Subject: New press brake for 3-metre sheet

Hello,

We supply machines to sheet-metal job shops and want a CNC hydraulic press brake in our range. We expect to sell about 150 a year. It is a mid-priced machine: cost matters, but buyers expect it to work two shifts for ten years.

The work is standard 3000 x 1500 mm sheet, 2 to 6 mm thick, in mild steel of up to 450 N/mm² tensile strength. It must air-bend 6 mm to 90 degrees over the full 3 m, with the angle within 1 degree from end to end. Full-length parts need 350 mm of depth behind the bend line, and parts up to 2.3 m wide must pass right through to the back. Open, we need 200 mm between punch and die. The ram should approach and return at 80 mm/s or more and press at 8 mm/s or more.

A powered back stop should reach 700 mm behind the bend. One operator must be able to rest a 120 kg sheet at the front while squaring it.

Our customers keep their tools. Punches have the European tang, 13 mm thick and 30 mm high, with a safety groove in front; the bend line is 7 mm behind the tang's rear face. Dies are 60 mm square. Punches are changed by hand several times a shift and must not drop when released.

The machine stands on a plain concrete floor that takes 5 N/mm² under the feet. It must stay under 3.1 m high and 12 t with its oil. The supply is 400 V three-phase, and 25 kW is available. It has to comply with EN 12622, with front, sides and rear guarded.

Please let us have your proposal.

Regards,
Product management

The designer's answer:

**What a 3 m bend in 6 mm plate asks for**

For 6 mm sheet a 50 mm vee is right. The force is 1.42 x 450 x 6² x 3000 / 50 = 1,380 kN. Two cylinders of 200 mm bore at 250 bar give 2 x 25 x 31,416 = 1,570 kN. A 180 mm bore would give 1,272 kN and fall short.

The angle is the harder demand. In a 50 mm vee, 0.44 mm of punch depth is one degree; in a 16 mm vee, 0.14 mm is. Frame stretch, bed bow and uneven cylinders all have to be kept out of that figure.

**C-shaped frames inside the bed's length**

Uprights outside a 3,100 mm bed would stand about 3,160 apart. I set two C-shaped side plates at 2,660 centres instead. Bow grows with the fourth power of the span, so the wider frame would bow twice as much. The price is a throat: it is 410 deep and lets full-length parts reach past the plates.

Each side plate is 60 mm S355. At the throat it is 1,350 deep, and the load acts 1,085 from the middle of that section. Bending gives 785,000 x 1,085 / (60 x 1,350² / 6) = 47 MPa, and direct pull adds 10. The throat's corners have a 120 radius because the stress rises there.

Bed and ram are 70 mm S355 plates. The bed, 790 deep, bows about 0.5 mm in bending at full force. I estimate 1.3 mm for bed and ram together over the full length.

**Two cylinders that are steered separately**

A torsion shaft could tie the ram's ends together. With 785 kN of work over one frame, it must carry 392 kN across. On a 150 mm lever, a 150 mm shaft would twist enough to drop one end by about 6 mm. So each cylinder has its own proportional valve and linear scale. The scales sit on plates fixed to the bed, which keeps frame stretch out of the reading.

The rods press through spherical seats of 115 mm radius, centred level with the lower guides, so one end may lead by 10 mm. Four guide blocks, 570 apart in height, run on hardened C45 ways. Each block has a fixed bronze pad in front of the way and a screwed one behind it. The screwed pad sets 0.03 mm of play a side and takes up wear.

Bolts alone would not hold a cylinder: eight M24 at about 240 kN each and 0.15 friction hold 290 kN. A key, engaged over a width of 280 and a depth of 19, takes the 785 kN at 148 MPa. The bolts keep the cylinder on its seat and take its tilt. The rod pushes about 130 mm in front of the key, which puts some 64 kN on each of the lowest two, well under their preload.

**Speed from a small pump**

A 25 cm³ pump at 1,460 rpm gives 36.5 L/min, which is 9.7 mm/s on both pistons. A 20 cm³ pump would give 7.7. The rods are 190 mm thick, so only 6,126 mm² is left on the return side and the ram lifts at 99 mm/s. With 160 mm rods it would lift at 27.

On approach the ram falls by its weight and each cylinder draws 188 L/min through a prefill valve. A tank on the floor would have to feed this up some 2 m. The tank therefore sits on a shelf behind the cylinders, with pump and motor on its lid.

The small return area has a danger. Oil trapped there under full piston pressure would rise tenfold, so a 100 bar relief valve sits first on each cylinder's valve block. Holding, safety and proportional valves follow in series, all with position switches. No hose or pipe lies between the rod side and its holding valve.

**Crowning for thick and thin sheet**

A fixed crown that suits 6 mm sheet is about 0.75 mm too high for 2 mm sheet, an error of over 5 degrees in the 16 mm vee. The die table therefore rests on a sliding wedge with 14 ramps. They are steepest in the middle: 40 mm of travel at a slope of 0.055 lifts the centre 2.2 mm. A worm gear motor moves the wedge through a self-locking Tr20 x 4 screw and bronze nut.

**Holding customers' tools**

Fifteen clamps grip the 13 mm tang, each with one hand lever. Its screw pushes the top of a jaw outward, and the jaw rocks on two ball-headed bolts and presses its foot on the tang. Released, the jaw stops after 1.3 degrees with 1.8 mm of its lip still in the safety groove. Punches then slide out endwise. Clamp bodies and jaws are 204 wide and almost meet: at 150, the width of the plates above them, gaps of 61 mm would let short punch pieces drop on their way in from the ram's end. A wedge above each clamp trims the punch height.

**Placing the sheet**

The back gauge runs on two ball screws of 10 mm lead, joined by a belt. At 3,000 rpm and 24:36 the servo moves it at 333 mm/s. Gauge height and finger spacing are set by hand, which saves two or three servo axes.

Two front arms slide on one profile rail, lean on a track bar below it and lift by handwheel.

**Guarding**

Side doors carry a light curtain 248 mm in front of the bend line. At a hand speed of 2,000 mm/s, that allows 0.12 s for everything to stop. A second curtain closes the rear. It ignores the light beams that a sheet crosses, but only while the gauge's drive is off. The drive therefore has two safety outputs of its own, and the safety controller switches a line to the curtain on only while both are off. With that line off, a sheet in the beams stops the machine, so the gauge can't start beside it. The die is then still 1,700 mm away, and an arm reaches about 850.

**Making 150 a year**

This number does not repay patterns or press tools.
- Frame plates are flame- or plasma-cut and welded first, with two ties of square tube. Bed top, cylinder seats and keys are then cut in one set-up, so these faces must be open to the cutter.
- Covers are 2 mm DC01, laser-cut and folded with one inside radius.
- Cylinder bodies are forged C45 blocks, bored and honed. Valve blocks are sawn and drilled from five sides.
- Clamps, the crowning's base, wedge and table, and the gauge housings are milled; pistons, glands and bronze pads are turned.
- Pump, motors, valves, seals, hoses, rails, ball screws, scales, curtains, controllers and touch screen are bought.

**Order of assembly**

1. Weld and machine the frame; level it on its four screws.
2. Fit ways, scale frames and the complete cylinders.
3. Bring the ram in from the front, raise it to the rods, fit the nuts through its windows, then the guide blocks and pads.
4. Fit the tank lid, pump set, valves and hoses.
5. Fit the crowning, clamps and tools.
6. Fit the back gauge, then front rail and arms.
7. Hang cabinet, pendant, wings, doors and curtains; close with covers, hoods and fascia.

**Check against the brief**

- 6 mm over 3 m: met, 1,570 kN against 1,380.
- Angle within 1 degree: to be tested. The crowning's 2.2 mm exceeds the estimated 1.3 mm of bow.
- Depth 350: met, 410.
- 2.3 m passage: met for flat sheet, with 2,600 between the plates and 2,455 between the rear curtain's bars. A gauge beam 100 high would keep the finger holders 22 mm above the die even at their lowest, and the lock levers 44. The beam is therefore 50 high and goes down 110: the levers, its highest parts, then end at 1,094 - 110 = 984, and the die's top is at 990. Upward, the fingers still rise 40 above the die. Sheet sags, at 2 mm thickness by about 140 mm over 1 m and at 6 mm still by 15, which is more than the 6 mm of room above the levers. A second person must therefore lift its edge over the gauge from behind, which stops the machine until it is reset. Whether your customers can work that way is still to be asked; if not, the gauge needs a ramp that leads the edge over it.
- Opening 200: met, 233 with a punch 105 high and the crowning fully raised.
- Pressing and return speed: met by calculation, 9.7 and 99 mm/s before pump leakage, which may take 17% before pressing falls below 8. Approach, planned at 100 mm/s: to be tested.
- Back stop 700: met, 805.
- 120 kg sheet: to be tested; each arm is meant for 75 kg. A full 6 mm sheet weighs 212 kg and needs a crane.
- Customers' tools: met. Punch retention: met, by the 1.8 mm lip. The clamps are (3,100 - 204) / 14 = 206.9 apart, which leaves gaps of 2.9 mm, and the shortest usual punch piece is 10 mm long.
- Floor 5 N/mm²: met on an estimated 41 kN per front screw; 41,000 / 9,503 mm² = 4.3. With one rear screw slack it would reach about 5, so levelling must leave weight on all four.
- Height: met, 2,737 mm. Mass: met, 9,470 kg plus 174 kg of oil.
- 25 kW at 400 V: met, 17 kW connected and about 21 kW at the peak. At full pressure the oil alone takes 15.2 kW, so the 15 kW motor is overloaded for those seconds and draws about 19 kW, with pump and motor each 90% efficient.
- EN 12622: missed until the laser guard named below is fitted; then to be tested, above all the stopping time.
- Ten years on two shifts: to be tested, once the fatigue of the throat's corners, the cylinder seats' welds and the ram's windows has been worked out.
- Mid-range price: not costed.

The model does not yet include the laser guard and the gauge's height switch, which are called for below.

These weak spots remain:
- The ram's nut windows may see about 225 MPa at their corners. A cut edge stands only about 125 MPa of pulsating pull for two million bends. Before release their fatigue must be worked out and, if it fails, the windows widened for corners of more than 20 mm radius, as the nuts nearly fill the 44 mm flat between them. They also need strain gauges on the first machine.
- The front curtain must ignore beams that the arms and sheet cross, which leaves a band below the arms' tops unwatched. While a beam above the die is ignored, the ram closes only at pressing speed, under 10 mm/s. A hand can reach through that band and up to the die while the ram falls at 100 mm/s. Before release, a laser guard that travels with the ram must watch the gap under the punch tip, on arms that swing aside to let punches slide out; it adds cost, and its stopping distance has to be tested.
- No sensor reads the gauge's height. The setter enters it from a rule, and a wrong entry could send the fingers into the die. A height switch must keep the gauge behind the die until the fingers clear its top. Its place, and a cable that follows the gauge, still have to be worked out.

design.py (build123d, millimetres) builds the pieces and their assembly, and ends with product, the parts list, where each made piece names the folder of its shop programs. Part 1 of 11:

FILE: design.py
"""CNC hydraulic press brake, 160 t x 3100. x runs along the bend line, which lies at y = 0; the operator stands at -y."""

import math
import re
from typing import NamedTuple

from build123d import *


X, Y, Z = Vector(1, 0, 0), Vector(0, 1, 0), Vector(0, 0, 1)
CUT = Mode.SUBTRACT
SIDES = (-1, 1)  # left, right


# ---------------------------------------------------------------- features

def about(middle, width):
    return middle - width / 2, middle + width / 2


def row(count, pitch, middle=0):
    return [middle + (k - (count - 1) / 2) * pitch for k in range(count)]


def polar(radius, degrees):
    return radius * math.cos(math.radians(degrees)), radius * math.sin(math.radians(degrees))


def tan(degrees):
    return math.tan(math.radians(degrees))


def block(x, y, z, mode=Mode.ADD):
    """A box between two limits on each axis."""
    with Locations(tuple(sum(span) / 2 for span in (x, y, z))):
        Box(*(abs(b - a) for a, b in (x, y, z)), mode=mode)


def rounds(starts, way, d, length, mode=Mode.ADD):
    """Round bosses, or holes, that run from each start along way."""
    with Locations(*[Plane(Vector(start), z_dir=way).location for start in starts]):
        Cylinder(d / 2, length, align=(Align.CENTER, Align.CENTER, Align.MIN), mode=mode)


def outline(plane, corners):
    """A sketch through corners (u, v), or (u, v, radius) where they are rounded."""
    with BuildSketch() as sketch:
        Polygon(*[corner[:2] for corner in corners], align=None)
        for u, v, radius in [corner for corner in corners if len(corner) == 3]:
            fillet(sketch.vertices().sort_by_distance((u, v, 0))[0], radius)
    return plane * sketch.sketch


def prism(axis, span, corners, mode=Mode.ADD):
    """An outline extruded over span: corners are (y, z) along X, (x, z) along Y, (x, y) along Z."""
    plane = Plane.YZ if axis is X else Plane.XZ if axis is Y else Plane.XY
    extrude(outline(plane, corners).moved(Pos(axis * min(span))), amount=abs(span[1] - span[0]), dir=axis, mode=mode)


def oblong(u, v, radius):
    return [(u[0], v[0], radius), (u[1], v[0], radius), (u[1], v[1], radius), (u[0], v[1], radius)]


def slot(axis, span, a, b, width, mode=CUT):
    """A round-ended slot from centre a to centre b."""
    along = (Vector(b) - Vector(a)).normalized() * (width / 2)
    ends = [Vector(p) + Vector(-along.Y, along.X) * s for p, s in ((a, 1), (b, 1), (b, -1), (a, -1))]
    prism(axis, span, [(p.X, p.Y) for p in ends], mode)
    lift = lambda u, v: (min(span), u, v) if axis is X else (u, min(span), v) if axis is Y else (u, v, min(span))
    rounds([lift(*a), lift(*b)], axis, width, abs(span[1] - span[0]), mode)


def turned(profile, mode=Mode.ADD):
    """An outline (r, z) turned about Z."""
    revolve(outline(Plane.XZ, profile), Axis.Z, mode=mode)


def box_tube(axis, span, u, v, wall):
    prism(axis, span, oblong(u, v, 1.5 * wall))
    prism(axis, span, oblong((u[0] + wall, u[1] - wall), (v[0] + wall, v[1] - wall), 0.5 * wall), CUT)


SHEET = 2  # covers; every bend has an inside radius of one thickness


def setback(angle=90, t=SHEET):
    """From where a bend starts to the corner of its outer faces."""
    return 2 * t * tan(abs(angle) / 2)


def panel(plane, corners, t=SHEET, mode=Mode.ADD):
    """A flat of sheet that lies on the plane."""
    extrude(outline(plane, corners), amount=t, dir=plane.z_dir, mode=mode)


def flange(plane, a, b, angle, leg, t=SHEET):
    """Bends a flat up (or down, if negative) along its edge a-b, with the metal on the right of a-b. leg: the straight length, or an outline. Gives the flange's plane."""
    start, end, normal = plane.from_local_coords(a), plane.from_local_coords(b), plane.z_dir
    hinge = Axis(start + normal * (2 * t if angle > 0 else -t), (end - start) * math.copysign(1, angle))
    add(Solid.revolve(Face(Wire.make_polygon([start, end, end + normal * t, start + normal * t])), abs(angle), hinge))
    turn = lambda v: v.rotate(Axis((0, 0, 0), hinge.direction), abs(angle))
    new = Plane(hinge.position + turn(start - hinge.position), x_dir=end - start, z_dir=turn(normal))
    width = (end - start).length
    panel(new, leg if isinstance(leg, list) else [(0, 0), (0, leg), (width, leg), (width, 0)], t)
    return new


def pan(plane, u, v, depth, t=SHEET):
    """A flat with four flanges; u, v and depth are its outside."""
    back = setback(90, t)
    corners = [(u[0] + back, v[0] + back), (u[0] + back, v[1] - back), (u[1] - back, v[1] - back), (u[1] - back, v[0] + back)]
    panel(plane, corners, t)
    for a, b in zip(corners, corners[1:] + corners[:1]):
        flange(plane, a, b, 90, depth - back, t)


EDGE_BREAK = 0.5  # of the cut edges of plates and sheets that a hand or a cable meets


def break_edges(sheet):
    """Breaks the straight cut edges of a sheet, up to its bends."""
    wide = EDGE_BREAK * math.sqrt(2)
    cuts = sheet.faces().filter_by(GeomType.PLANE).filter_by(lambda face: 2 * face.area / face.outer_wire().length < SHEET)
    add([Plane(edge.center(), x_dir=cut.normal_at(), z_dir=edge % 0) * Box(wide, wide, edge.length, rotation=(0, 0, 45), mode=Mode.PRIVATE)
         for cut in cuts for edge in cut.edges().filter_by(GeomType.LINE) if edge.length > 2.5 * SHEET], mode=CUT)


def plate_edges(plate, axis):
    """The edges of both faces of a plate, or both ends of a tube, that lie across the axis."""
    levels = plate.edges().group_by(axis)
    return levels[0] + levels[-1]


def handed(part, side):
    """The right-hand piece as drawn, or its mirror image for the left."""
    return part if side > 0 else mirror(part, about=Plane.YZ)


# ---------------------------------------------------------------- screws

PITCH = {4: 0.7, 5: 0.8, 6: 1, 8: 1.25, 10: 1.5, 12: 1.75, 16: 2, 20: 2.5, 24: 3, 30: 3.5}
CLEAR = {4: 4.5, 5: 5.5, 6: 6.6, 8: 9, 10: 11, 12: 13.5, 16: 17.5, 20: 22, 24: 26, 30: 33}
HEAD = {4: 7, 5: 8.5, 6: 10, 8: 13, 10: 16, 12: 18, 16: 24, 20: 30, 24: 36}
KEY = {4: 3, 5: 4, 6: 5, 8: 6, 10: 8, 12: 10, 16: 14, 20: 17, 24: 19}
CAP, BUTTON, SUNK, GRUB, HEXAGON = "ISO4762", "ISO7380", "ISO10642", "ISO4026", "ISO4017"


class Screws(NamedTuple):
    """A pattern of like screws. at: under their heads; way: where they point; grip: what they pass before their thread; sunk: depth of the counterbore."""
    standard: str
    d: int
    length: int
    grip: float
    way: Vector
    at: list
    sunk: float = 0

    def on(self, place):
        return self._replace(way=(place * Pos(self.way)).position - place.position, at=[(place * Pos(Vector(p))).position for p in self.at])

    def side(self, side):
        flip = lambda v: Vector(side * v.X, v.Y, v.Z)
        return self._replace(way=flip(self.way), at=[flip(Vector(p)) for p in self.at])

    def past(self, depth):
        return [Vector(p) + self.way * depth for p in self.at]


def core(d, pitch):
    """The tap drill of a thread."""
    return round(d - pitch, 1)


def clearance(*patterns):
    for s in patterns:
        rounds(s.at, s.way, CLEAR[s.d], s.grip, CUT)
        if s.sunk:
            rounds(s.at, -s.way, HEAD[s.d] + 2, s.sunk, CUT)
        if s.standard == SUNK:
            with Locations(*[Plane(Vector(p), z_dir=s.way).location for p in s.past(-0.2)]):
                Cone(1.12 * s.d + 0.2, 0, 1.12 * s.d + 0.2, align=(Align.CENTER, Align.CENTER, Align.MIN), mode=CUT)


def tapped(*patterns, through=0):
    for s in patterns:
        rounds(s.past(s.grip), s.way, s.d, through or s.length - s.grip + 2 * PITCH[s.d], CUT)


G14, G12, G1, G114, G212 = 13.16, 20.96, 33.25, 41.91, 75.18  # ISO 228 pipe threads
PIPE_PITCH, PIPE_DEEP = {G14: 1.337, G12: 1.814, G1: 2.309, G114: 2.309, G212: 2.309}, {G14: 12, G12: 14, G1: 18, G114: 20, G212: 26}
PIPE_HEXAGON, PIPE_BORE = {G14: 19, G12: 27, G1: 41, G212: 85}, {G14: 6, G12: 12, G1: 25, G212: 63}
STUD_OUT, HOSE_START = 45, 43  # from a port's face to where the hose leaves its fitting; the bore is drawn up to the hose, which carries it on
HOSE_NUT, FERRULE = (12, 25), 27  # from the same face: the hose's loose nut, and where its ferrule begins


class Port(NamedTuple):
    """A threaded oil port. out: away from its face; drilled: depth of the passage behind it."""
    at: tuple
    out: Vector
    thread: float
    drilled: float = 0
    bore: float = 0

    def place(self):
        return Plane(Vector(self.at), z_dir=self.out).location


def ports(*each):
    for port in each:
        rounds([port.at], -port.out, port.thread, PIPE_DEEP[port.thread] + 3, CUT)
        if port.drilled:
            rounds([port.at], -port.out, port.bore or PIPE_BORE[port.thread], port.drilled, CUT)


class Bores(NamedTuple):
    """Like holes that take no screw of the machine. at: their mouths; way: into the piece."""
    d: float
    depth: float
    way: Vector
    at: list

    def side(self, side):
        flip = lambda v: Vector(side * v.X, v.Y, v.Z)
        return self._replace(way=flip(self.way), at=[flip(Vector(p)) for p in self.at])

    def places(self, depth=0):
        return [Plane(Vector(p) + self.way * depth, z_dir=-self.way).location for p in self.at]


def bores(*each):
    for holes in each:
        rounds(holes.at, holes.way, holes.d, holes.depth, CUT)


NIPPLE_D, BLOCK_NIPPLE_D, NIPPLE_PITCH, NIPPLE_DEEP = 10, 6, 1, 8  # DIN 71412 A
CLINCH_SHANK = 8.7


def clinch_holes(*patterns):
    for s in patterns:
        rounds(s.past(s.grip - SHEET), s.way, CLINCH_SHANK, SHEET, CUT)


def make_screw(s):
    d, key = s.d, KEY[s.d]
    with BuildPart() as screw:
        rounds([(0, 0, 0)], -Z, d, s.length)
        chamfer(screw.edges().group_by(Axis.Z)[0], min(0.1 * d, 0.6))
        top = {CAP: d, BUTTON: 0.55 * d, HEXAGON: 0.625 * d}.get(s.standard, 0)
        if s.standard == CAP:
            turned([(0, 0), (HEAD[d] / 2, 0), (HEAD[d] / 2, 0.9 * d), (HEAD[d] / 2 - 0.1 * d, d), (0, d)])
        elif s.standard == BUTTON:
            turned([(0, 0), (0.875 * d, 0), (0.875 * d, 0.1 * d), (0.7 * d, 0.35 * d), (0.42 * d, top), (0, top)])
        elif s.standard == SUNK:
            turned([(0, 0), (1.12 * d, 0), (d / 2, -0.62 * d), (0, -0.62 * d)])
        elif s.standard == HEXAGON:
            prism(Z, (0, top), [polar(HEAD[d] / math.sqrt(3), 60 * k) for k in range(6)])
        if s.standard != HEXAGON:
            key *= {CAP: 1, GRUB: 0.6}.get(s.standard, 0.8)
            prism(Z, (top - 0.4 * d, top), [polar(key / math.sqrt(3), 60 * k) for k in range(6)], CUT)
    return screw.part


def make_ring(bore, outside, high):
    """Washers, bands, seals, bushes and coil springs."""
    with BuildPart() as ring:
        turned([(bore / 2, 0), (outside / 2, 0), (outside / 2, high), (bore / 2, high)])
    return ring.part


def make_nut(d, flats, high):
    with BuildPart() as nut:
        prism(Z, (0, high), [polar(flats / math.sqrt(3), 60 * k) for k in range(6)])
        rounds([(0, 0, 0)], Z, d, high, CUT)
    return nut.part


def make_clinch_nut():
    with BuildPart() as nut:
        turned([(3, -0.9), (CLINCH_SHANK / 2, -0.9), (CLINCH_SHANK / 2, 0), (5.5, 0), (5.5, 4), (3, 4)])
    return nut.part


def make_pin(d, length):
    with BuildPart() as pin:
        rounds([(0, 0, 0)], Z, d, length)
        chamfer(pin.edges().filter_by(GeomType.CIRCLE), 0.05 * d)
    return pin.part


# ---------------------------------------------------------------- main sizes

LENGTH = 3100  # bend length
PLATE = 70  # ram and bed
FACE = PLATE / 2
BED_TOP, FLOOR_GAP = 800, 10  # bed and side frames stand clear of the floor, on the levelling screws
FRAME_X, FRAME_T = 1330, 60  # side frames and cylinders
FRAME_IN, FRAME_OUT = about(FRAME_X, FRAME_T)
FRAME_BACK, FRAME_TOP, FRAME_BEVEL = 1760, 2440, (290, 225)
THROAT, THROAT_Z, THROAT_R = 410, (780, 1400), 120
RAM_BOTTOM, RAM_BAND, RAM_SHOULDER, RAM_TOP = 1220, 1285, 1620, 2440
RAM_DOWN, RAM_UP = 20, 240
SPAN = about(0, LENGTH)
SLING_D, SLINGS = 80, [(y, FRAME_TOP - 110) for y in (400, 600)]  # through both frames, about the centre of mass
BED_EYES = Bores(24, 42, -Z, [(x, 0, BED_TOP) for x in about(0, 1680)])  # for eye bolts

# Profile rail 25: front arms, gauge carriages and gauge fingers
RAIL_HIGH, RAIL_PITCH, RAIL_SINK = 22, 60, 9
BLOCK_TOP, BLOCK_LONG, BLOCK_HOLES = 40, 84, 35
STOP_D, STOP_HIGH = 20, 30


def rail_holes(length):
    return row(int((length - 16) // RAIL_PITCH) + 1, RAIL_PITCH)


def rail_screws(length, step=1):
    """step: 2 for a lightly loaded rail, which has a screw in every second hole."""
    return Screws(CAP, 6, 20, RAIL_HIGH - RAIL_SINK, -Z, [(x, 0, RAIL_HIGH - RAIL_SINK) for x in rail_holes(length)[step:-1:step]])


def stop_screws(length):
    return Screws(CAP, 6, 60, RAIL_HIGH + STOP_HIGH, -Z, [(s * rail_holes(length)[-1], 0, RAIL_HIGH + STOP_HIGH) for s in SIDES])


def rail_room(length):
    """From a rail's middle to its end stops."""
    return rail_holes(length)[-1] - STOP_D / 2


BLOCK_SCREWS = Screws(CAP, 6, 20, 13, -Z, [(x, y, BLOCK_TOP + 13) for x in about(0, BLOCK_HOLES) for y in about(0, BLOCK_HOLES)], 30)
BLOCK_CAP_W, BLOCK_BODY = 46.5, 58
BLOCK_NIPPLE = Bores(BLOCK_NIPPLE_D, NIPPLE_DEEP, -Y, [((BLOCK_LONG + BLOCK_BODY) / 4, BLOCK_CAP_W / 2, 28)])  # in the side of an end cap
LOCK_STUD, CLAMP_STUD = 45, 32  # of the M8 lock levers and the M12 clamp levers

# Cylinders, about their axis at the block's underside
CYLINDER_Z, CYLINDER_SQUARE, CYLINDER_HIGH = 1950, 280, 450
BORE, ROD, PISTON_HIGH, ROD_LEAD, ROD_ROOT = 200, 190, 70, (3, 10), 0.5  # the lead-in: deep, long
GLAND_D, GLAND_DEEP, GLAND_FLANGE = 220, 50, 42
STOP_EDGE, GLAND_NOTCH = 0.25, (10, 1.5)  # the piston bottoms on the gland: the break of their edges, and the notch that lets oil in between (wide, deep)
PISTON_Z = GLAND_DEEP + RAM_DOWN
BORE_END = PISTON_Z + PISTON_HIGH + RAM_UP
KEY_Z, KEY_DEEP, SEAT_T, CYLINDER_CHAMFER = (385, 435), 20, 60, 5
CYLINDER_BACK, SEAT_KEY_Z = CYLINDER_SQUARE / 2, (CYLINDER_Z + KEY_Z[0], CYLINDER_Z + KEY_Z[1] - 0.05)
SEAT_X, SEAT_Z, SEAT_STEP, SEAT_SUNK = (1125, FRAME_OUT + 15, FRAME_X + CYLINDER_SQUARE / 2), (THROAT_Z[1], 2420), CYLINDER_Z - 5, 5  # x: its inner edge, and its outer one below and above the step
SEAT_BACK, SEAT_BEVEL, GLAND_ROOM = CYLINDER_BACK + SEAT_T, 28, FRAME_X - 50  # a double bevel on the frame's edge takes a butt weld right through
JOINT_D, JOINT_HIGH, JOINT_R, JOINT_PILOT, JOINT_RECESS, JOINT_BORE = 140, 40, 115, 50, 6, 30
ROD_END = RAM_SHOULDER + JOINT_HIGH - CYLINDER_Z
STUD_D, STUD_LONG, STUD_IN, STUD_WASHER, STUD_NUT, STUD_LOCK = 24, 260, 50, 13, 21.5, 12
CYLINDERS = [Pos(s * FRAME_X, 0, CYLINDER_Z) for s in SIDES]
CYLINDER_BOLTS = Screws(CAP, 24, 100, SEAT_T, -Y, [(x, SEAT_BACK, z) for x in about(0, 210) for z in row(4, 90, 185)])
GLAND_SCREWS = Screws(CAP, 16, 70, GLAND_FLANGE, Z, [(*polar(127, 15 + 30 * k), -GLAND_FLANGE) for k in range(12)])  # 10.9: they hold a piston that bottoms at full pressure
VALVE_BLOCK, PRESSURE_BLOCK_HIGH, BLOCK_BOLTS = (140, 160, 80), 120, [(x, y) for x in about(0, 112) for y in about(0, 130)]
BLOCK_SEAT = Pos(0, (VALVE_BLOCK[1] - CYLINDER_SQUARE) / 2, CYLINDER_HIGH)
VALVE_BLOCKS = [cylinder * BLOCK_SEAT for cylinder in CYLINDERS]
VALVE_BLOCK_SCREWS = Screws(CAP, 12, 90, 67, -Z, [(*bolt, 67) for bolt in BLOCK_BOLTS], 13)
SANDWICH_HIGH = 40  # three of them lie under a cylinder's spool valve, and two under the pilot valve
NG6_BOLTS, NG6_GRIP = [(-20.25, 15.5), (20.25, 16.25), (20.25, -16.25), (-20.25, -15.5)], 34.5  # ISO 4401 NG6
NG6_P, NG6_A, NG6_T, NG6_B, NG6_PORT = (1.25, -10.4), (-7.55, 0), (1.25, 10.4), (9.95, 0), 7
NG6_SCREWS, STACK_SCREWS = [Screws(CAP, 5, 45 + under, NG6_GRIP + under, -Z, [(x, y, NG6_GRIP + under) for x, y in NG6_BOLTS]) for under in (2 * SANDWICH_HIGH, 3 * SANDWICH_HIGH)]
BLOCK_X, BLOCK_Y = VALVE_BLOCK[0] / 2, VALVE_BLOCK[1] / 2
UPPER_GALLERY, LOWER_GALLERY, MAIN_GALLERY, PILOT_GALLERY, OVERRUN = 52, 25, 50, 85, 5  # heights of the cross drillings, and how far each runs past the one that it meets
BLOCK_P, BLOCK_T = [Port((s * BLOCK_X, s * 13, UPPER_GALLERY), X * s, G12, BLOCK_X - s * NG6_P[0] + OVERRUN, 10) for s in SIDES]
BLOCK_B, BLOCK_DOWN = Port((NG6_B[0], -BLOCK_Y, LOWER_GALLERY), -Y, G14, BLOCK_Y + OVERRUN, 8), (NG6_B[0], -60)  # plugged; where this gallery goes on down into the cylinder's wall
ROD_PORT = Port((NG6_B[0], -CYLINDER_SQUARE / 2, GLAND_DEEP + 4.5), -Y, G14, 50, 7)  # plugged
BLEED_PORT = Port((-85, 35, CYLINDER_HIGH), Z, G14, CYLINDER_HIGH - BORE_END)
HEAD_PASSAGE = Bores(8, CYLINDER_HIGH - BORE_END, -Z, [(BLOCK_SEAT * Pos(*NG6_A)).position])  # from the valve block to the top of the piston
ROD_PASSAGE = Bores(8, CYLINDER_HIGH - ROD_PORT.at[2] + OVERRUN, -Z, [(BLOCK_SEAT * Pos(*BLOCK_DOWN)).position])  # and to the rod side: only drillings lie between the ram's weight and its holding valve
PREFILL_PASSAGE = Bores(50, HEAD_PASSAGE.depth, -Z, [(0, 73, CYLINDER_HIGH)])
CYLINDER_EYES = Bores(16, 30, -Z, [(x, 0, CYLINDER_HIGH) for x in about(0, 240)])
PISTON_EYE = Bores(16, 30, -Z, [(0, 0, PISTON_Z + PISTON_HIGH)])
BLOCK_SEAL_SEAT = Bores(13.2, 1.15, Z, [(*NG6_A, 0), (*BLOCK_DOWN, 0)])  # O-ring 10 x 1.5
BLOCK_OUTLET = BLOCK_SEAL_SEAT._replace(d=HEAD_PASSAGE.d, depth=LOWER_GALLERY + OVERRUN)  # they meet port A and the gallery of B from below
VALVE_BLOCK_DEPTHS = {NG6_P: UPPER_GALLERY, NG6_T: UPPER_GALLERY, NG6_B: LOWER_GALLERY, NG6_A: LOWER_GALLERY}  # NG6 port -> the height down to which it is drilled
PRESSURE_BLOCK_DEPTHS = {NG6_P: MAIN_GALLERY, NG6_T: MAIN_GALLERY, NG6_A: PILOT_GALLERY}
PREFILL_BODY, ELBOW_OFF = (124, 100, 150), 22
PREFILL_SUCTION, PREFILL_PILOT = Port((0, PREFILL_BODY[1] / 2, 100), Y, G212, 34), Port((0, 0, PREFILL_BODY[2]), Z, G14)  # on the prefill valve
PREFILL_SCREWS = Screws(CAP, 12, 160, PREFILL_BODY[2] - 13, -Z, [(x, y, PREFILL_BODY[2] - 13) for x in about(0, 96) for y in about(0, 56)], 13)

# Ram guides and scales, right-hand side; a guide block is drawn about z = 0
WAY_X, WAY_Y, WAY_Z, WAY_CHAMFER = (1045, 1185), (105, CYLINDER_BACK + SEAT_SUNK), (1410, 2430), 1.5  # it lies in a step of the cylinder's seat, and the pads run on what stands out inboard
WAY_SCREWS = Screws(CAP, 20, 90, SEAT_BACK - WAY_Y[1], -Y, [((SEAT_X[0] + WAY_X[1]) / 2, SEAT_BACK, z) for z in row(6, 180, sum(WAY_Z) / 2)])
GUIDE_Z, GUIDE_HIGH, GUIDE_X, GUIDE_BACK = (1538, 2108), 140, (960, 985, 1035, 1120), 187  # z: the lower and the upper guide; x: heel, spine, root of the jaws, their tips
GUIDE_MOUTH, GUIDE_PLAY, FLANK_PLAY = about(sum(WAY_Y) / 2, 54), 0.03, 0.15  # the plays are set by the screwed pads
GUIDES = [Pos(0, 0, z) for z in GUIDE_Z]
JOINT_POLE = RAM_SHOULDER + JOINT_HIGH - GUIDE_Z[0] - JOINT_R  # the rod seats have their centres level with the flank pads, so that one end of the ram may lead by 10
GUIDE_SCREWS = Screws(CAP, 20, 80, 50, -Y, [(1010, FACE + 50, z) for z in about(0, 90)], GUIDE_BACK - FACE - 50)
PAD_X, PAD_D, PAD_T, PAD_TIGHT, PAD_POCKET, PAD_FEED = 1078, 56, 12, 0.08, (20, 1), 5  # the grease pocket: diameter, depth
PAD_SEAT = Bores(PAD_D, GUIDE_MOUTH[0] - (WAY_Y[0] - GUIDE_PLAY - PAD_T), -Y, [(PAD_X, GUIDE_MOUTH[0], 0)])
KEEPER_THREAD, KEEPER_PITCH, KEEPER_LONG, KEEPER_NUT = Bores(60, GUIDE_BACK - GUIDE_MOUTH[1], -Y, [(PAD_X, GUIDE_BACK, 0)]), 2, 58, (80, 11)  # lock nut KM12: outside, height
KEEPER_PINS, KEEPER_NIPPLE = Bores(6, 8, Z, [(x, 0, -KEEPER_LONG) for x in about(0, 40)]), Bores(NIPPLE_D, NIPPLE_DEEP, Z, [(0, 0, -KEEPER_LONG)])  # for a pin spanner
FLANK_THREAD, FLANK_LONG, FLANK_FLATS = Bores(24, GUIDE_X[2] - GUIDE_X[1], X, [(GUIDE_X[1], sum(WAY_Y) / 2, 0)]), 90, (17, 12)  # only the lower blocks get a flank pad, so that the ram can tilt; the flats: across, long
GUIDE_NIPPLE = Bores(NIPPLE_D, NIPPLE_DEEP, X, [(GUIDE_X[0], FACE + 25, 0)])
GREASE_WAY = GUIDE_NIPPLE._replace(d=core(NIPPLE_D, NIPPLE_PITCH), depth=PAD_X - GUIDE_X[0] + OVERRUN)
GREASE_OUTLET = PAD_SEAT._replace(d=8, depth=GUIDE_MOUTH[0] - GUIDE_NIPPLE.at[0][1])
WIPER_T, WIPER_RIM = 5, 25
WIPER_SCREWS = Screws(BUTTON, 5, 12, WIPER_T, -Z, [(PAD_X, y, GUIDE_HIGH / 2 + WIPER_T) for y in about(sum(WAY_Y) / 2, 74)])
SCALE_FRAME_X, SCALE_Y, SCALE_Z, SCALE_HEAD_Z = (1388, 1403), 205, 1665, 1550
SCALE_LUG_T, LINK_X, LINK_FOOT = 30, (1406, 1421), 15
STEADY_THREAD, STEADY_D, STEADY_NOTCH, STEADY_PLAY = Bores(12, 22, -X, [(FRAME_OUT, 250, 1908)]), 24, 16, 0.05  # the scale frame's top slides up and down in the steady's groove
STEADY_TOMMY = Bores(6, STEADY_D, -X, [(STEADY_D / 2, 0, 14)])
SCALE_FRAME_SCREWS = Screws(CAP, 12, 45, SCALE_LUG_T, -X, [(SCALE_FRAME_X[1] + SCALE_LUG_T, y, z) for y, z in ((70, 665), (70, 735), (115, 700))])
LUG_SCREWS = SCALE_FRAME_SCREWS.on(Pos(-SCALE_FRAME_X[1] - SCALE_LUG_T / 2, 0, 0))
SCALE_SCREWS = Screws(CAP, 4, 30, 18, -X, [(SCALE_FRAME_X[1] + 18, SCALE_Y + 2.82, z) for z in about(SCALE_Z, 435)])
SCALE_ROD, BALL_STUD, SCALE_HEAD_Y = 80, (5, 8), SCALE_Y - 23.1  # a plumb rod with two ball joints moves the head along its scale and leaves it free across; its studs: thread, length
LINK_Z = SCALE_HEAD_Z - SCALE_ROD
LINK_THREAD = Bores(BALL_STUD[0], LINK_X[1] - LINK_X[0], -X, [(LINK_X[1], SCALE_HEAD_Y, LINK_Z)])
HEAD_THREAD = Bores(BALL_STUD[0], BALL_STUD[1] + 2, -Z, [(0, SCALE_HEAD_Y - SCALE_Y, LINK_X[1] - SCALE_FRAME_X[1])])
LINK_SCREWS = Screws(CAP, 6, 30, LINK_FOOT, -Y, [(sum(LINK_X) / 2, FACE + LINK_FOOT, z) for z in about(LINK_Z, 96)])

# Ram windows and their covers
WINDOW_W, WINDOW_Z, WINDOW_R = 84, (1420, 1500), 20
RAM_COVER_W, RAM_COVER_Z = 160, (1395, 1587)
RAM_COVER_SCREWS = Screws(BUTTON, 6, 12, SHEET, Y, [(0, -FACE - SHEET, z) for z in (1407, 1575)])
RAM_END_SCREW = Screws(CAP, 8, 65, 50, -X, [(LENGTH / 2 + 50, 0, 1297)])
RAM_SLINGS = Bores(50, PLATE, Y, [(x, -FACE, RAM_TOP - 70) for x in about(0, 1100)])
RAM_STUD_HOLES = Bores(CLEAR[STUD_D], RAM_SHOULDER - WINDOW_Z[1], -Z, [(s * FRAME_X, 0, RAM_SHOULDER) for s in SIDES])
RAM_PILOTS, RAM_NECK, NECK_R = RAM_STUD_HOLES._replace(d=JOINT_PILOT, depth=JOINT_RECESS), 1130, 115
FRAMES = [Pos(s * FRAME_X, 0, 0) for s in SIDES]

# Tools and clamps. European punch: tang 13 x 30, its back face 7 before the bend line
TOOL_LONG, TOOL_COUNT, TOOL_ANGLE = 835, 4, 85
PUNCH_SHOULDER, PUNCH_HIGH, TANG_Y, TANG_HIGH = 1090, 105, (-20, -7), 30
PUNCH_TIP, PUNCH_BLADE = PUNCH_SHOULDER - PUNCH_HIGH, 4.5  # the blade: half its thickness where the flanks end
DIE, DIE_SEAT, DIE_VEES = 60, 930, (50, 22, 35, 16)  # top, front, bottom, back
TOOLS = row(TOOL_COUNT, TOOL_LONG)
CLAMP_W, CLAMP_COUNT, CLAMP_HOLES = 150, 15, about(0, 98)
JAW_W, CLAMP_WING = 204, 1150  # jaws and bodies almost meet, so that no short punch drops between them; the top of the body's wings, which leaves the wedges' ends free
CLAMP_FACE, CLAMP_BACK, CLAMP_PLATE = 2 - FACE, 20, 15
CLAMP_FRONT = CLAMP_FACE - CLAMP_PLATE
WEDGE_Z, WEDGE_SLOPE, TANG_ROOF = 1202, 1 / 50, PUNCH_SHOULDER + TANG_HIGH + 4
JAW_Z, JAW_GAP, JAW_PIVOT_Z, LEVER_Z = (1103, 1172), 0.5, 1137, 1157  # the gap behind its heel lets an empty jaw rock 2 degrees shut
SAFETY_GROOVE = ((TANG_Y[0], TANG_Y[0] + 3), (JAW_Z[0] - 2, JAW_Z[0] + 6))  # in the tang: y, z
CLAMPS = [Pos(x, 0, 0) for x in row(CLAMP_COUNT, (LENGTH - JAW_W) / (CLAMP_COUNT - 1))]
LEVER_ANGLES = (0, -10, 5, -5, 0, -5, 55, 15, 60, 50, 0, 25, 0, -5, -20)  # from hanging plumb


def clamp_row(z):
    return Screws(CAP, 10, 30, 8, Y, [(x, CLAMP_FACE - 8, z) for x in CLAMP_HOLES], 7)


HANGER_SCREWS, BODY_SCREWS = clamp_row(1260), clamp_row(1188)
WEDGE_SCREW = Screws(CAP, 8, 30, CLAMP_PLATE, Y, [(22, CLAMP_FRONT, 1211)])
JAW_BOLTS = Screws(CAP, 8, 14, 0, Y, [(x, CLAMP_FACE, JAW_PIVOT_Z) for x in CLAMP_HOLES])  # their shoulders draw up on the body
JAW_BOLT_SHANK, JAW_BOLT_BALL, JAW_BOLT_HEAD = 10, 10, (18, CLAMP_PLATE + 5)  # the ball: its radius; the head: diameter, and its top from the body
JAW_BOLT_RELIEF, JAW_BOLT_SOCKET = (6, 2.5), (KEY[JAW_BOLTS.d], 4)  # diameter, width; flats, depth
JAW_SEATS, JAW_SINK = Bores(13, CLAMP_PLATE - JAW_GAP, Y, JAW_BOLTS.past(-CLAMP_PLATE)), 19  # 90 degree seats for the balls
JAW_ROCK = 0.8  # the top of a loosened jaw stops on the body after 1.3 degrees, with 1.8 of its lip still in the groove
JAW_RELIEF_Y, JAW_RELIEF_Z = CLAMP_FACE - JAW_ROCK, JAW_PIVOT_Z + 3
JAW_SPRING = (14, 18, 15 + JAW_ROCK)  # round the lever's stud: bore, outside, fitted length; 105 N
SPRING_POCKET = Bores(JAW_SPRING[1] + 1, JAW_SPRING[2] - (CLAMP_FACE - JAW_RELIEF_Y), Y, [(0, CLAMP_FACE, LEVER_Z)])
LEVER_THREAD = Bores(12, JAW_RELIEF_Y - CLAMP_FRONT, Y, [(0, CLAMP_FRONT, LEVER_Z)])
LEVER_TURNS = math.ceil((CLAMP_PLATE + SPRING_POCKET.depth) / PITCH[LEVER_THREAD.d])  # half a turn frees the jaw; after these it is off its thread
CLAMP_CHAMFER, JAW_LIP, JAW_LEAD_IN, WEDGE_TRAVEL = 4, (2.5, 5), 2, 12  # the lip: how far it reaches into the punch's groove, and its height

# Crowning table
CROWN_FOOT, CROWN_LEDGE, CROWN_WALL, CROWN_TOP = 55, 840, 45, 918
CROWN_SLOT, CROWN_FLOOR = 30, 825
CROWN_CHANNEL = CROWN_SLOT + 0.05
DATUM_Y, DATUM_DEEP, CROWN_LIP = FACE - 1, 15, 12  # the bed's back edge is cut in one set-up with the ways' seats, and the base's lip bears on it
END_LAND = 100  # the table's ends, which crowning does not lift, rest on the base's walls
TABLE_HALF, TABLE_TOP, TABLE_UNDER, TABLE_LIP, TABLE_PLAY = 42, 942, 870, CROWN_TOP + 2, 1.4
DIE_BED = (-DIE / 2 - 0.2, DIE / 2)  # takes a 60 die
RAMPS, RAMP_LONG, RAMP_ROOT, RAMP_Z, RAMP_SLOPE, CROWN_TRAVEL = row(14, 200), 180, 2, 856, 0.055, 40  # the middle rises 2.2
CROWN_OVERRUN = 4  # from the limit switch to the end plate
CROWN_AXIS, CROWN_D, CROWN_LEAD, CROWN_NUT_X, CROWN_TIP = 845, 20, 4, (-1540, -1500), -1450  # Tr20 x 4
CROWN_NUT_SCREWS = Screws(CAP, 6, 45, 33, X, [(CROWN_NUT_X[0] + 7, y, z) for y in about(0, 42) for z in about(CROWN_AXIS + 1, 22)], 7)
CROWN_NUT_THREAD = Bores(CROWN_D, CROWN_NUT_X[1] - CROWN_NUT_X[0], X, [(CROWN_NUT_X[0], 0, CROWN_AXIS)])
CROWN_SCREW_ROOM = Bores(CROWN_D + 2, CROWN_TIP - CROWN_NUT_X[1] + 5, X, [(CROWN_NUT_X[1], 0, CROWN_AXIS)])
WEDGE_LAND, WEDGE_LUG = RAMP_Z - 8, CROWN_TIP + 20
CROWN_SWITCHES = Bores(8, CROWN_WALL - CROWN_SLOT, -Y, [(WEDGE_LUG + x, CROWN_WALL, TABLE_UNDER - 7) for x in (0, CROWN_TRAVEL)])  # they see the edge of the wedge's lug at both ends of its travel
CROWN_SWITCH_PITCH, CROWN_SWITCH_IN, CROWN_SWITCH_OUT = 1, 14, 26
GREASE_Z, GREASE_W, GREASE_DEEP, GREASE_D = 832, 6, 1.5, 4  # each nipple feeds two ramps and the sole under them
RAMP_PAIRS = list(zip(RAMPS[::2], RAMPS[1::2]))
CROWN_NIPPLES = Bores(NIPPLE_D, NIPPLE_DEEP, -Y, [(sum(ramps) / 2, CROWN_FOOT, GREASE_Z) for ramps in RAMP_PAIRS])
CROWN_FEEDS = CROWN_NIPPLES._replace(d=core(NIPPLE_D, NIPPLE_PITCH), depth=CROWN_FOOT - CROWN_SLOT)
WEDGE_FEEDS = Bores(GREASE_D, CROWN_SLOT + OVERRUN, -Y, [(x, CROWN_SLOT, GREASE_Z) for x in RAMPS])
WEDGE_RISERS = Bores(GREASE_D + 1, RAMP_Z - CROWN_FLOOR, Z, [(x, 0, CROWN_FLOOR) for x in RAMPS])
WEDGE_EYES, TABLE_EYES = [Bores(10, 16, -Z, [(x, 0, z) for x in about(0, 1600)]) for z in (WEDGE_LAND, DIE_SEAT)]
CROWN_PLATE_X, CROWN_GEAR_X = -LENGTH / 2 - 20, -1645
CROWN_HOUSING_X = CROWN_GEAR_X + 34
CROWN_BASE_SCREWS = Screws(CAP, 12, 30, 12, -Z, [(x, 0, BED_TOP + 12) for x in row(4, 750)], 13)
TABLE_SLEEVE, SLEEVE_BORE, SLEEVE_SLOT, TABLE_LIFT = 14, 10.2, 14.2, 2  # the screws draw up on sleeves, which slide in the base's slots
TABLE_SCREWS = Screws(CAP, 10, 30, 15.2, Y, [(x, -CROWN_WALL - 0.2, 905) for x in row(4, 976)])
DIE_SCREWS = Screws(GRUB, 6, 12, 0, Y, [(x, -TABLE_HALF, DIE_SEAT + 6) for x in row(12, 270)])
CLAWS = [Pos(x, 0, 0) for x in row(5, 750)]
CLAW_SCREW, CLAW_W = Screws(HEXAGON, 10, 30, 15.5, Y, [(0, -CROWN_FOOT - 15.5, 818)]), (85, 25)  # the claw: across its head and its stem
CLAW_BACK, CLAW_TOE = -CROWN_FOOT - 0.5, (BED_TOP - CROWN_LIP, BED_TOP - 1)
END_HOLES = [(y, z) for y in about(0, 75) for z in (825, 895)]
CROWN_END_SCREWS = Screws(CAP, 8, 25, 12, -X, [(LENGTH / 2 + 12, y, z) for y, z in END_HOLES])
CROWN_PLATE_SCREWS = Screws(CAP, 8, 25, 11, X, [(-LENGTH / 2 - 11, y, z) for y, z in END_HOLES], 9)
CROWN_HOUSING_SCREWS = Screws(CAP, 8, 35, 20, -X, [(-LENGTH / 2, y, z) for y in about(0, 122) for z in (862, 902)])
CROWN_GEAR_SCREWS = Screws(CAP, 6, 30, 22, -X, [(CROWN_HOUSING_X + 22, y, CROWN_AXIS + z) for y, z in (polar(37.5, 45 + 90 * k) for k in range(4))], 19)
CROWN_SHAFT_SCREW = Screws(CAP, 6, 16, 2, X, [(CROWN_GEAR_X - 41, 0, CROWN_AXIS)])
CROWN_STUB, CROWN_KEY = 18, (6, 40, 3.5)  # the key: width, length, depth in the shaft
THRUST_PLATE = oblong(about(0, 144), (BED_TOP - 3, CROWN_TOP), 6)
THRUST_JOURNAL = Bores(CROWN_D + 0.1, -LENGTH / 2 - CROWN_PLATE_X, X, [(CROWN_PLATE_X, 0, CROWN_AXIS)])
THRUST_SEAT = Bores(36, 28, -X, THRUST_JOURNAL.at)  # two thrust bearings 51104 and the screw's collar; the outer washers have 0.5 of room all round
GEAR_PAD, GEAR_SEATS = (86, 2), [Bores(d, deep, X, [(CROWN_HOUSING_X, 0, CROWN_AXIS)]) for d, deep in ((60, 3.5), (32, 7), (24, 15))]  # worm box 040: spigot 60, screws on 75

# Front rail and arms; an arm is drawn about x = 0
BAR_T, RAIL_BAR_Z, TRACK_Z, FRONT_RAIL_Z = 10, (700, 755), (555, 610), 724
FRONT_RAIL = Plane((0, -FACE - BAR_T, FRONT_RAIL_Z), x_dir=X, z_dir=-Y).location
ARM_X = (-585, 615)
ARMS = [Pos(x, 0, 0) for x in ARM_X]
ARM_BLOCKS = [Pos(x, 0, 0) * FRONT_RAIL for x in about(0, 90)]
CARRIAGE_W, CARRIAGE_STEM, CARRIAGE_Z = 240, 130, (550, 800)
CARRIAGE_Y = (-FACE - BAR_T - BLOCK_TOP - 20, -FACE - BAR_T - BLOCK_TOP)
ARM_LOCK_X, POST_Y, POST_X, POST_D = 104, -128, about(0, 84), 20
ARM_FOOT_T, ARM_HEAD_T, SLIDER_Z, SLIDER_FRONT = 25, 15, (620, 740), -150
ARM_BAR_Y, ARM_BAR_W, ARM_SADDLE_T, WEB_T, WEB_FRONT = (-625, -62), 50, 12, 12, -360
ARM_BAR_Z = (945, DIE_SEAT + DIE)
LIFT_D, LIFT_LEAD, WHEEL_Z, WHEEL_D = 16, 4, 335, 100  # Tr16 x 4
ARM_FOOT_SCREWS = Screws(CAP, 8, 30, 16, Z, [(x, sum(CARRIAGE_Y) / 2, CARRIAGE_Z[0] - 16) for x in about(0, 100)], 9)
ARM_HEAD_SCREWS = Screws(CAP, 8, 30, ARM_HEAD_T, -Z, [(x, sum(CARRIAGE_Y) / 2, CARRIAGE_Z[1] + ARM_HEAD_T) for x in about(0, 100)])
ARM_PAD_SCREWS = Screws(CAP, 6, 35, 20, Y, [(x, CARRIAGE_Y[0], 582) for x in about(0, 40)])
ARM_BAR_SCREWS = Screws(CAP, 8, 25, ARM_SADDLE_T, Z, [(0, y, ARM_BAR_Z[0] - ARM_SADDLE_T) for y in (WEB_FRONT - 14, SLIDER_FRONT + 25)])
WHEELS = [arm * Pos(0, POST_Y, WHEEL_Z) * Rot(0, 0, turn) for arm, turn in zip(ARMS, (-40, -10))]
WHEEL_FLAT = (5, 12)  # on the lift screw: from its axis, and long
WHEEL_SCREW = Screws(GRUB, 6, 8, 0, X, [(-WHEEL_FLAT[0] - 8, 0, 10)])
ARM_LOCK_THREAD = Bores(8, CARRIAGE_Y[1] - CARRIAGE_Y[0], Y, [(ARM_LOCK_X, CARRIAGE_Y[0], FRONT_RAIL_Z)])
POST_BUSH, LIFT_BUSH, LIFT_NUT = (20.05, 23, 20), (12.05, 14, 10), (28, 40)  # bore, outside, length; the nut: outside, length
FOOT_SOCKETS, HEAD_SOCKETS = [Bores(POST_D, deep, way, [(x, POST_Y, z) for x in POST_X]) for deep, way, z in zip((15, 10), (-Z, Z), CARRIAGE_Z)]
LIFT_BEARING = (12.05, 26, 9)  # thrust ball bearing 51101
COLLAR_ROOM, LIFT_JOURNAL = Bores(27, 15, -Z, [(0, POST_Y, CARRIAGE_Z[0])]), Bores(10, 10, Z, [(0, POST_Y, CARRIAGE_Z[1])])
LIFT_BUSH_SEAT = COLLAR_ROOM._replace(d=LIFT_BUSH[1], depth=ARM_FOOT_T)
POST_BORES = Bores(POST_BUSH[1], SLIDER_Z[1] - SLIDER_Z[0], Z, [(x, POST_Y, SLIDER_Z[0]) for x in POST_X])
LIFT_NUT_SEAT = Bores(*LIFT_NUT, Z, [(0, POST_Y, SLIDER_Z[0])])
LIFT_SCREW_ROOM = LIFT_NUT_SEAT._replace(d=LIFT_D + 2, depth=POST_BORES.depth)
ARM_NOSE, RULE_X, RULE_TICKS = 8, (5.5, 20.5), [(-y, 6 if y % 50 else 9.5) for y in range(70, 620, 10)]  # ticks: read from the bend line, and their length

# Back gauge, right-hand side
GAUGE_PLATE_X, GAUGE_PLATE_Y, GAUGE_PLATE_Z = FRAME_IN - 20, (215, 1380), (520, 770)
GAUGE_SEAT_X, GAUGE_SEAT = FRAME_IN + 2, oblong((GAUGE_PLATE_Y[0] - 10, GAUGE_PLATE_Y[1] + 10), (GAUGE_PLATE_Z[0] - 10, THROAT_Z[0] + 10), 12)  # both plates' seats are milled in one set-up after welding
GAUGE_RAIL_LONG, GAUGE_RAIL_Y, GAUGE_RAIL_Z, GAUGE_RIB = 1080, 795, 730, 20
RAIL_SEAT = (23.15, 2)  # a slot in the rib; the rail is set against its lower shoulder: wide, deep
GAUGE_Y, GAUGE_CARRIAGE_LONG = 1150, 200
GAUGE_CARRIAGE_X = GAUGE_PLATE_X - GAUGE_RIB - BLOCK_TOP
BALL_X, BALL_Z, BALL_Y, BALL_LONG, BALL_LEAD = GAUGE_PLATE_X - 34, 610, 270, 1050, 10
NUT_Y, NUT_FLANGE, NUT_FLATS = GAUGE_Y - 60, 12, 48
GAUGE_RAILS = [Plane((s * (GAUGE_PLATE_X - GAUGE_RIB), GAUGE_RAIL_Y, GAUGE_RAIL_Z), x_dir=Y, z_dir=X * -s).location for s in SIDES]
GAUGE_BLOCKS = [Pos(0, y - GAUGE_RAIL_Y, 0) * rail * Rot(0, 0, turn) for rail, turn in zip(GAUGE_RAILS, (0, 180)) for y in about(GAUGE_Y, GAUGE_CARRIAGE_LONG - BLOCK_LONG)]  # nipples up
BALL_SCREWS = [Plane((s * BALL_X, BALL_Y, BALL_Z), x_dir=Z * -s, z_dir=Y).location for s in SIDES]
GAUGE_PLATE_SCREWS = Screws(CAP, 12, 30, 9, X, [(GAUGE_SEAT_X - 9, y, z) for y in row(3, 440, GAUGE_RAIL_Y) for z in (545, 680)], 13)
SUPPORT_SCREWS = Screws(CAP, 8, 65, 50, X, [(GAUGE_PLATE_X - 50, BALL_Y + y, z) for y in (-29, -10, BALL_LONG + 6) for z in about(BALL_Z, 70)])
NUT_SCREWS = Screws(CAP, 6, 25, NUT_FLANGE, Y, [(BALL_X + x, NUT_Y - NUT_FLANGE, BALL_Z + z) for z, x in (polar(25.5, a) for a in (0, 45, 135, 180, 225, 315))])
NUT_HOUSING_SCREWS = Screws(CAP, 8, 25, 11, X, [(GAUGE_CARRIAGE_X - 11, NUT_Y + y, z) for y in (25, 55) for z in about(BALL_Z, 62)], 9)
GAUGE_POST_X, GAUGE_POST_D, POST_HOUSING_X, POST_HOUSING_Z = 1160, 40, (1125, GAUGE_CARRIAGE_X - 20), (545, 800)
POST_HOUSING_SCREWS = Screws(CAP, 8, 90, 75, X, [(POST_HOUSING_X[0], y, z) for y in about(GAUGE_Y, 58) for z in (670, 755)])
BEAM_LONG, BEAM_W, BEAM_HIGH, BEAM_WALL, BEAM_Z, GAUGE_DOWN, GAUGE_UP = 2500, 100, 50, 10, 950, 110, 40  # fully down, all that the beam carries lies below the die's top
POST_WASHER = (CLEAR[16], 60, 8)  # bore, outside, height
BEAM_SCREW = Screws(CAP, 16, 45, BEAM_WALL + POST_WASHER[2], -Z, [(GAUGE_POST_X, GAUGE_Y, BEAM_Z + BEAM_WALL)])
SLIDE_LONG, SLIDE_W, SLIDE_FLANGE, SLIDE_PLAY, BEAM_FLOAT = 36, 30, (50, 6), 0.12, 2  # the beam's left end floats along x on a tongue, which keeps that post from turning; its flange: wide, thick
BEAM_SLOT = oblong(about(-GAUGE_POST_X, SLIDE_LONG + 2 * (BEAM_FLOAT + 5)), about(GAUGE_Y, SLIDE_W + SLIDE_PLAY), 5)
SLIDE_HOLE = Bores(CLEAR[BEAM_SCREW.d], BEAM_WALL + SLIDE_PLAY + SLIDE_FLANGE[1], Z, [(0, 0, 0)])
SLIDE_SCREW = BEAM_SCREW.side(-1).on(Pos(0, 0, SLIDE_HOLE.depth - BEAM_WALL))
POST_TOP, POST_SHOULDER, POST_SHANK = BEAM_Z - POST_WASHER[2], POST_HOUSING_Z[1] - GAUGE_UP, (GAUGE_POST_D - 0.04, 165)  # the ground shank slides in the housing: diameter, length
POST_THREAD, POST_LEAD, POST_RELIEF = 36, 6, (28.5, 9)  # Tr36 x 6, self-locking; the relief: diameter, width
NUT_BARREL, NUT_COLLAR, NUT_TIGHT = 50, (60, 4), 0.08  # of the height nut, which is pressed into its pulley; the collar: diameter, height
NUT_SKIRT, NUT_GROOVE = (GAUGE_POST_D + 1, 53.8, 16), (49, 6.2)  # the nut reaches into its housing, where a screw in its groove holds it down: bore, outside, length; diameter, width
SKIRT_ROOM = Bores(NUT_SKIRT[1] + 0.2, NUT_SKIRT[2] + 0.5, -Z, [(GAUGE_POST_X, GAUGE_Y, POST_HOUSING_Z[1])])
NUT_KEEPER = Screws(GRUB, 6, 16, 0, -Y, [(GAUGE_POST_X, GAUGE_Y + NUT_GROOVE[0] / 2 + 16.2, POST_HOUSING_Z[1] - NUT_SKIRT[2] / 2)])  # set with thread lock
NUT_KEEPER_THREAD = Bores(NUT_KEEPER.d, 14, -Y, [(GAUGE_POST_X, GAUGE_Y + 40, NUT_KEEPER.at[0][2])])
FINGER_RAIL_LONG, FINGER_X, HOLDER_W, FINGER_W, FINGER_T, FINGER_REACH = 2220, (-650, 650), 144, 40, 20, 390
FINGER_RAIL = Pos(0, GAUGE_Y, BEAM_Z + BEAM_HIGH)
FINGERS = [Pos(x, 0, 0) * FINGER_RAIL for x in FINGER_X]
FINGER_PIVOT, FINGER_LOCK_X = (-95, BLOCK_TOP + 18), 60
FINGER_DROP, FINGER_KNEE = 57.5, -165  # the finger is cranked down at 45 degrees: it just skims the die as drawn, and the handwheel lowers it behind the die
BELT_PITCH, BELT_W, BELT_BACK, MOTOR_TEETH, SCREW_TEETH, PULLEY_LONG = 5, 15, 1.75, 24, 36, 28  # HTD 5M
CROSS_PULLEY_Y, DRIVE_PULLEY_Y = 177, 149
NUT_TEETH, CRANK_TEETH, HEIGHT_PULLEY_Z = 48, 24, POST_HOUSING_Z[1] + NUT_COLLAR[1]  # one belt turns both height nuts: 3 mm for a turn of the handwheel
CRANK_BAR_X, CRANK_BAR_Z, CRANK_TAKE_UP = (POST_HOUSING_X[0] - 30, POST_HOUSING_X[0]), (HEIGHT_PULLEY_Z - 35.1, HEIGHT_PULLEY_Z - 0.1), 20
CRANK_AT, CRANK_WHEEL_Z = Vector(sum(CRANK_BAR_X) / 2, GAUGE_Y + 151), HEIGHT_PULLEY_Z + PULLEY_LONG + 19
CRANK_BORE = Bores(12, CRANK_BAR_Z[1] - CRANK_BAR_Z[0], Z, [CRANK_AT + Z * CRANK_BAR_Z[0]])
CRANK_BAR_SCREWS = Screws(CAP, 8, 45, CRANK_BAR_X[1] - CRANK_BAR_X[0], X, [(CRANK_BAR_X[0], y, sum(CRANK_BAR_Z) / 2) for y in about(GAUGE_Y, 58)])
HEIGHT_RULE = Plane((CRANK_BAR_X[1] + 1, GAUGE_Y + BEAM_W / 2, CRANK_BAR_Z[1]), x_dir=X, z_dir=Y).location  # it hangs from the beam, and is read at the crank bar's top edge
HEIGHT_RULE_W, HEIGHT_RULE_Y = 30, (-190, GAUGE_UP + 10)
HEIGHT_TICKS = [(y, 6 if y % 10 else 12 if y else 26) for y in range(-GAUGE_DOWN, GAUGE_UP + 1, 2)]  # place, length; from the longest on, the fingers clear the die

HEIGHT_RULE_SCREWS = Screws(BUTTON, 5, 12, SHEET, -Z, [(HEIGHT_RULE_W / 2, HEIGHT_RULE_Y[0] + y, SHEET) for y in (12, 25)])
SCREW_KEY = (5, 20, 3)  # DIN 6885 A: width, length, depth in the shaft
SERVO_Y, SERVO_Z, SERVO_BRACKET_T, SERVO_BRACKET_LEG = 186, 435, 8, 100
SERVO_SEAT = Bores(70, SERVO_BRACKET_T, -Y, [(-BALL_X, SERVO_Y, SERVO_Z)])  # servo 80, spigot 70 h7
SERVO_SCREWS = Screws(CAP, 6, 16, 8, -Y, [(-BALL_X + x, SERVO_Y + 8, SERVO_Z + z) for x, z in (polar(45, 45 + 90 * k) for k in range(4))])  # servo 80
SERVO_BRACKET_SCREWS = Screws(CAP, 10, 25, SERVO_BRACKET_T, -X, [(SERVO_BRACKET_T - FRAME_IN, 115, z) for z in about(SERVO_Z + 24, 110)])
SERVO_BRACKET_Z, BELT_TAKE_UP = (SERVO_Z - 60, 543), 8
GUARD_Y, GUARD_Z, GUARD_END, GUARD_NOTCH = (140, GAUGE_PLATE_Y[0]), about(BALL_Z, 120), FRAME_IN - 1, 60 - BALL_X
IDLER_D, IDLER_X, IDLER_Z, IDLER_SLOT, IDLER_BAR_T = 40, 1185, 595, (574, 610), 6
GUARD_SCREWS = [Screws(CAP, 6, 20, grip, Y, [(s * (FRAME_IN - 10), GUARD_Y[1] - grip, z) for z in about(BALL_Z, 76)]) for s, grip in zip(SIDES, (SHEET, SHEET + IDLER_BAR_T))]
GUARD_COVER_SCREWS = [Screws(BUTTON, 6, 12, 2 * SHEET, Z * -s, [(x, GUARD_Y[0] + 16, z + s * SHEET) for x in row(3, 1000)]) for s, z in zip(SIDES, GUARD_Z)]
SHAFT_WAYS = Bores(40, SHEET + IDLER_BAR_T, -Y, [(s * BALL_X, GUARD_Y[1], BALL_Z) for s in SIDES])
POST_BORE = Bores(GAUGE_POST_D, POST_HOUSING_Z[1] - POST_HOUSING_Z[0], Z, [(GAUGE_POST_X, GAUGE_Y, POST_HOUSING_Z[0])])
POST_LOCK_THREAD = Bores(8, GAUGE_POST_X - POST_HOUSING_X[0], X, [(POST_HOUSING_X[0], GAUGE_Y, POST_SHOULDER - GAUGE_DOWN - 7)])  # meets the shank at every height
NUT_SEAT = Bores(40, 70, Y, [(BALL_X, NUT_Y, BALL_Z)])  # ball nut 25, g6
NUT_NIPPLE = Bores(BLOCK_NIPPLE_D, NIPPLE_DEEP, -Y, [(0, NUT_FLATS / 2, NUT_Y - BALL_Y - NUT_FLANGE / 2)])  # in the flange's inner flat
GREASE_WINDOW = Bores(18, 20, -X, [(GAUGE_CARRIAGE_X, NUT_Y - NUT_FLANGE / 2, BALL_Z)])  # through the carriage, for the grease gun
FINGER_FORK, FINGER_LOCK_THREAD = FINGER_W / 2 + 15, Bores(8, 20, -Z, [(FINGER_LOCK_X, 0, BLOCK_TOP + 20)])
FINGER_PIN_HOLE = Bores(8, 2 * FINGER_FORK, X, [(-FINGER_FORK, *FINGER_PIVOT)])  # H7, for a pin m6
FINGER_EYE, FINGER_STEP, FINGER_RELIEF = Bores(8.1, FINGER_W, -X, [(FINGER_W / 2, *FINGER_PIVOT)]), 30 - FINGER_REACH, (3, 1, 0.2)  # the relief at the step: cutter, depth, grinding stock
HOLDER_Y, HOLDER_Z = (FINGER_PIVOT[0] - 55, -30, 30), (BLOCK_TOP, BLOCK_TOP + 20, BLOCK_TOP + 32)  # the fork's front, the foot's front and back; underside, foot, fork
FINGER_BED, FINGER_STOP, FINGER_GAP = FINGER_PIVOT[1] - FINGER_T / 2, FINGER_PIVOT[0] + FINGER_T / 2, FINGER_W + 0.2
FINGER_RELIEFS = Bores(9, HOLDER_Z[2] - FINGER_BED, -Z, [(x, FINGER_STOP - 2, HOLDER_Z[2]) for x in about(0, FINGER_GAP - 4)])  # in the fork's corners

# Cross members, feet and power pack
UPPER_BEAM_Y, UPPER_BEAM_Z, SHELF_Y, SHELF_Z = (330, 350), (1650, 2300), (350, 960), (1785, 1800)
FOOT_Z, FOOT_T, LEVEL_LONG = 35, 40, 100
FLOOR_PAD_D, FLOOR_PAD_T, FLOOR_CUP = 110, 25, (26, 3)  # a pad under each levelling screw loads the floor with 4.3 MPa; its cup: diameter, depth
LEVEL_HEAD = FLOOR_PAD_T - FLOOR_CUP[1] + LEVEL_LONG - FOOT_Z
FEET = [Pos(s * (FRAME_OUT + 60), y, FOOT_Z) for s in SIDES for y in (150, 1660)]
LEVEL_SCREW = Screws(HEXAGON, 24, LEVEL_LONG, LEVEL_HEAD - FOOT_T, -Z, [(0, 40, LEVEL_HEAD)])
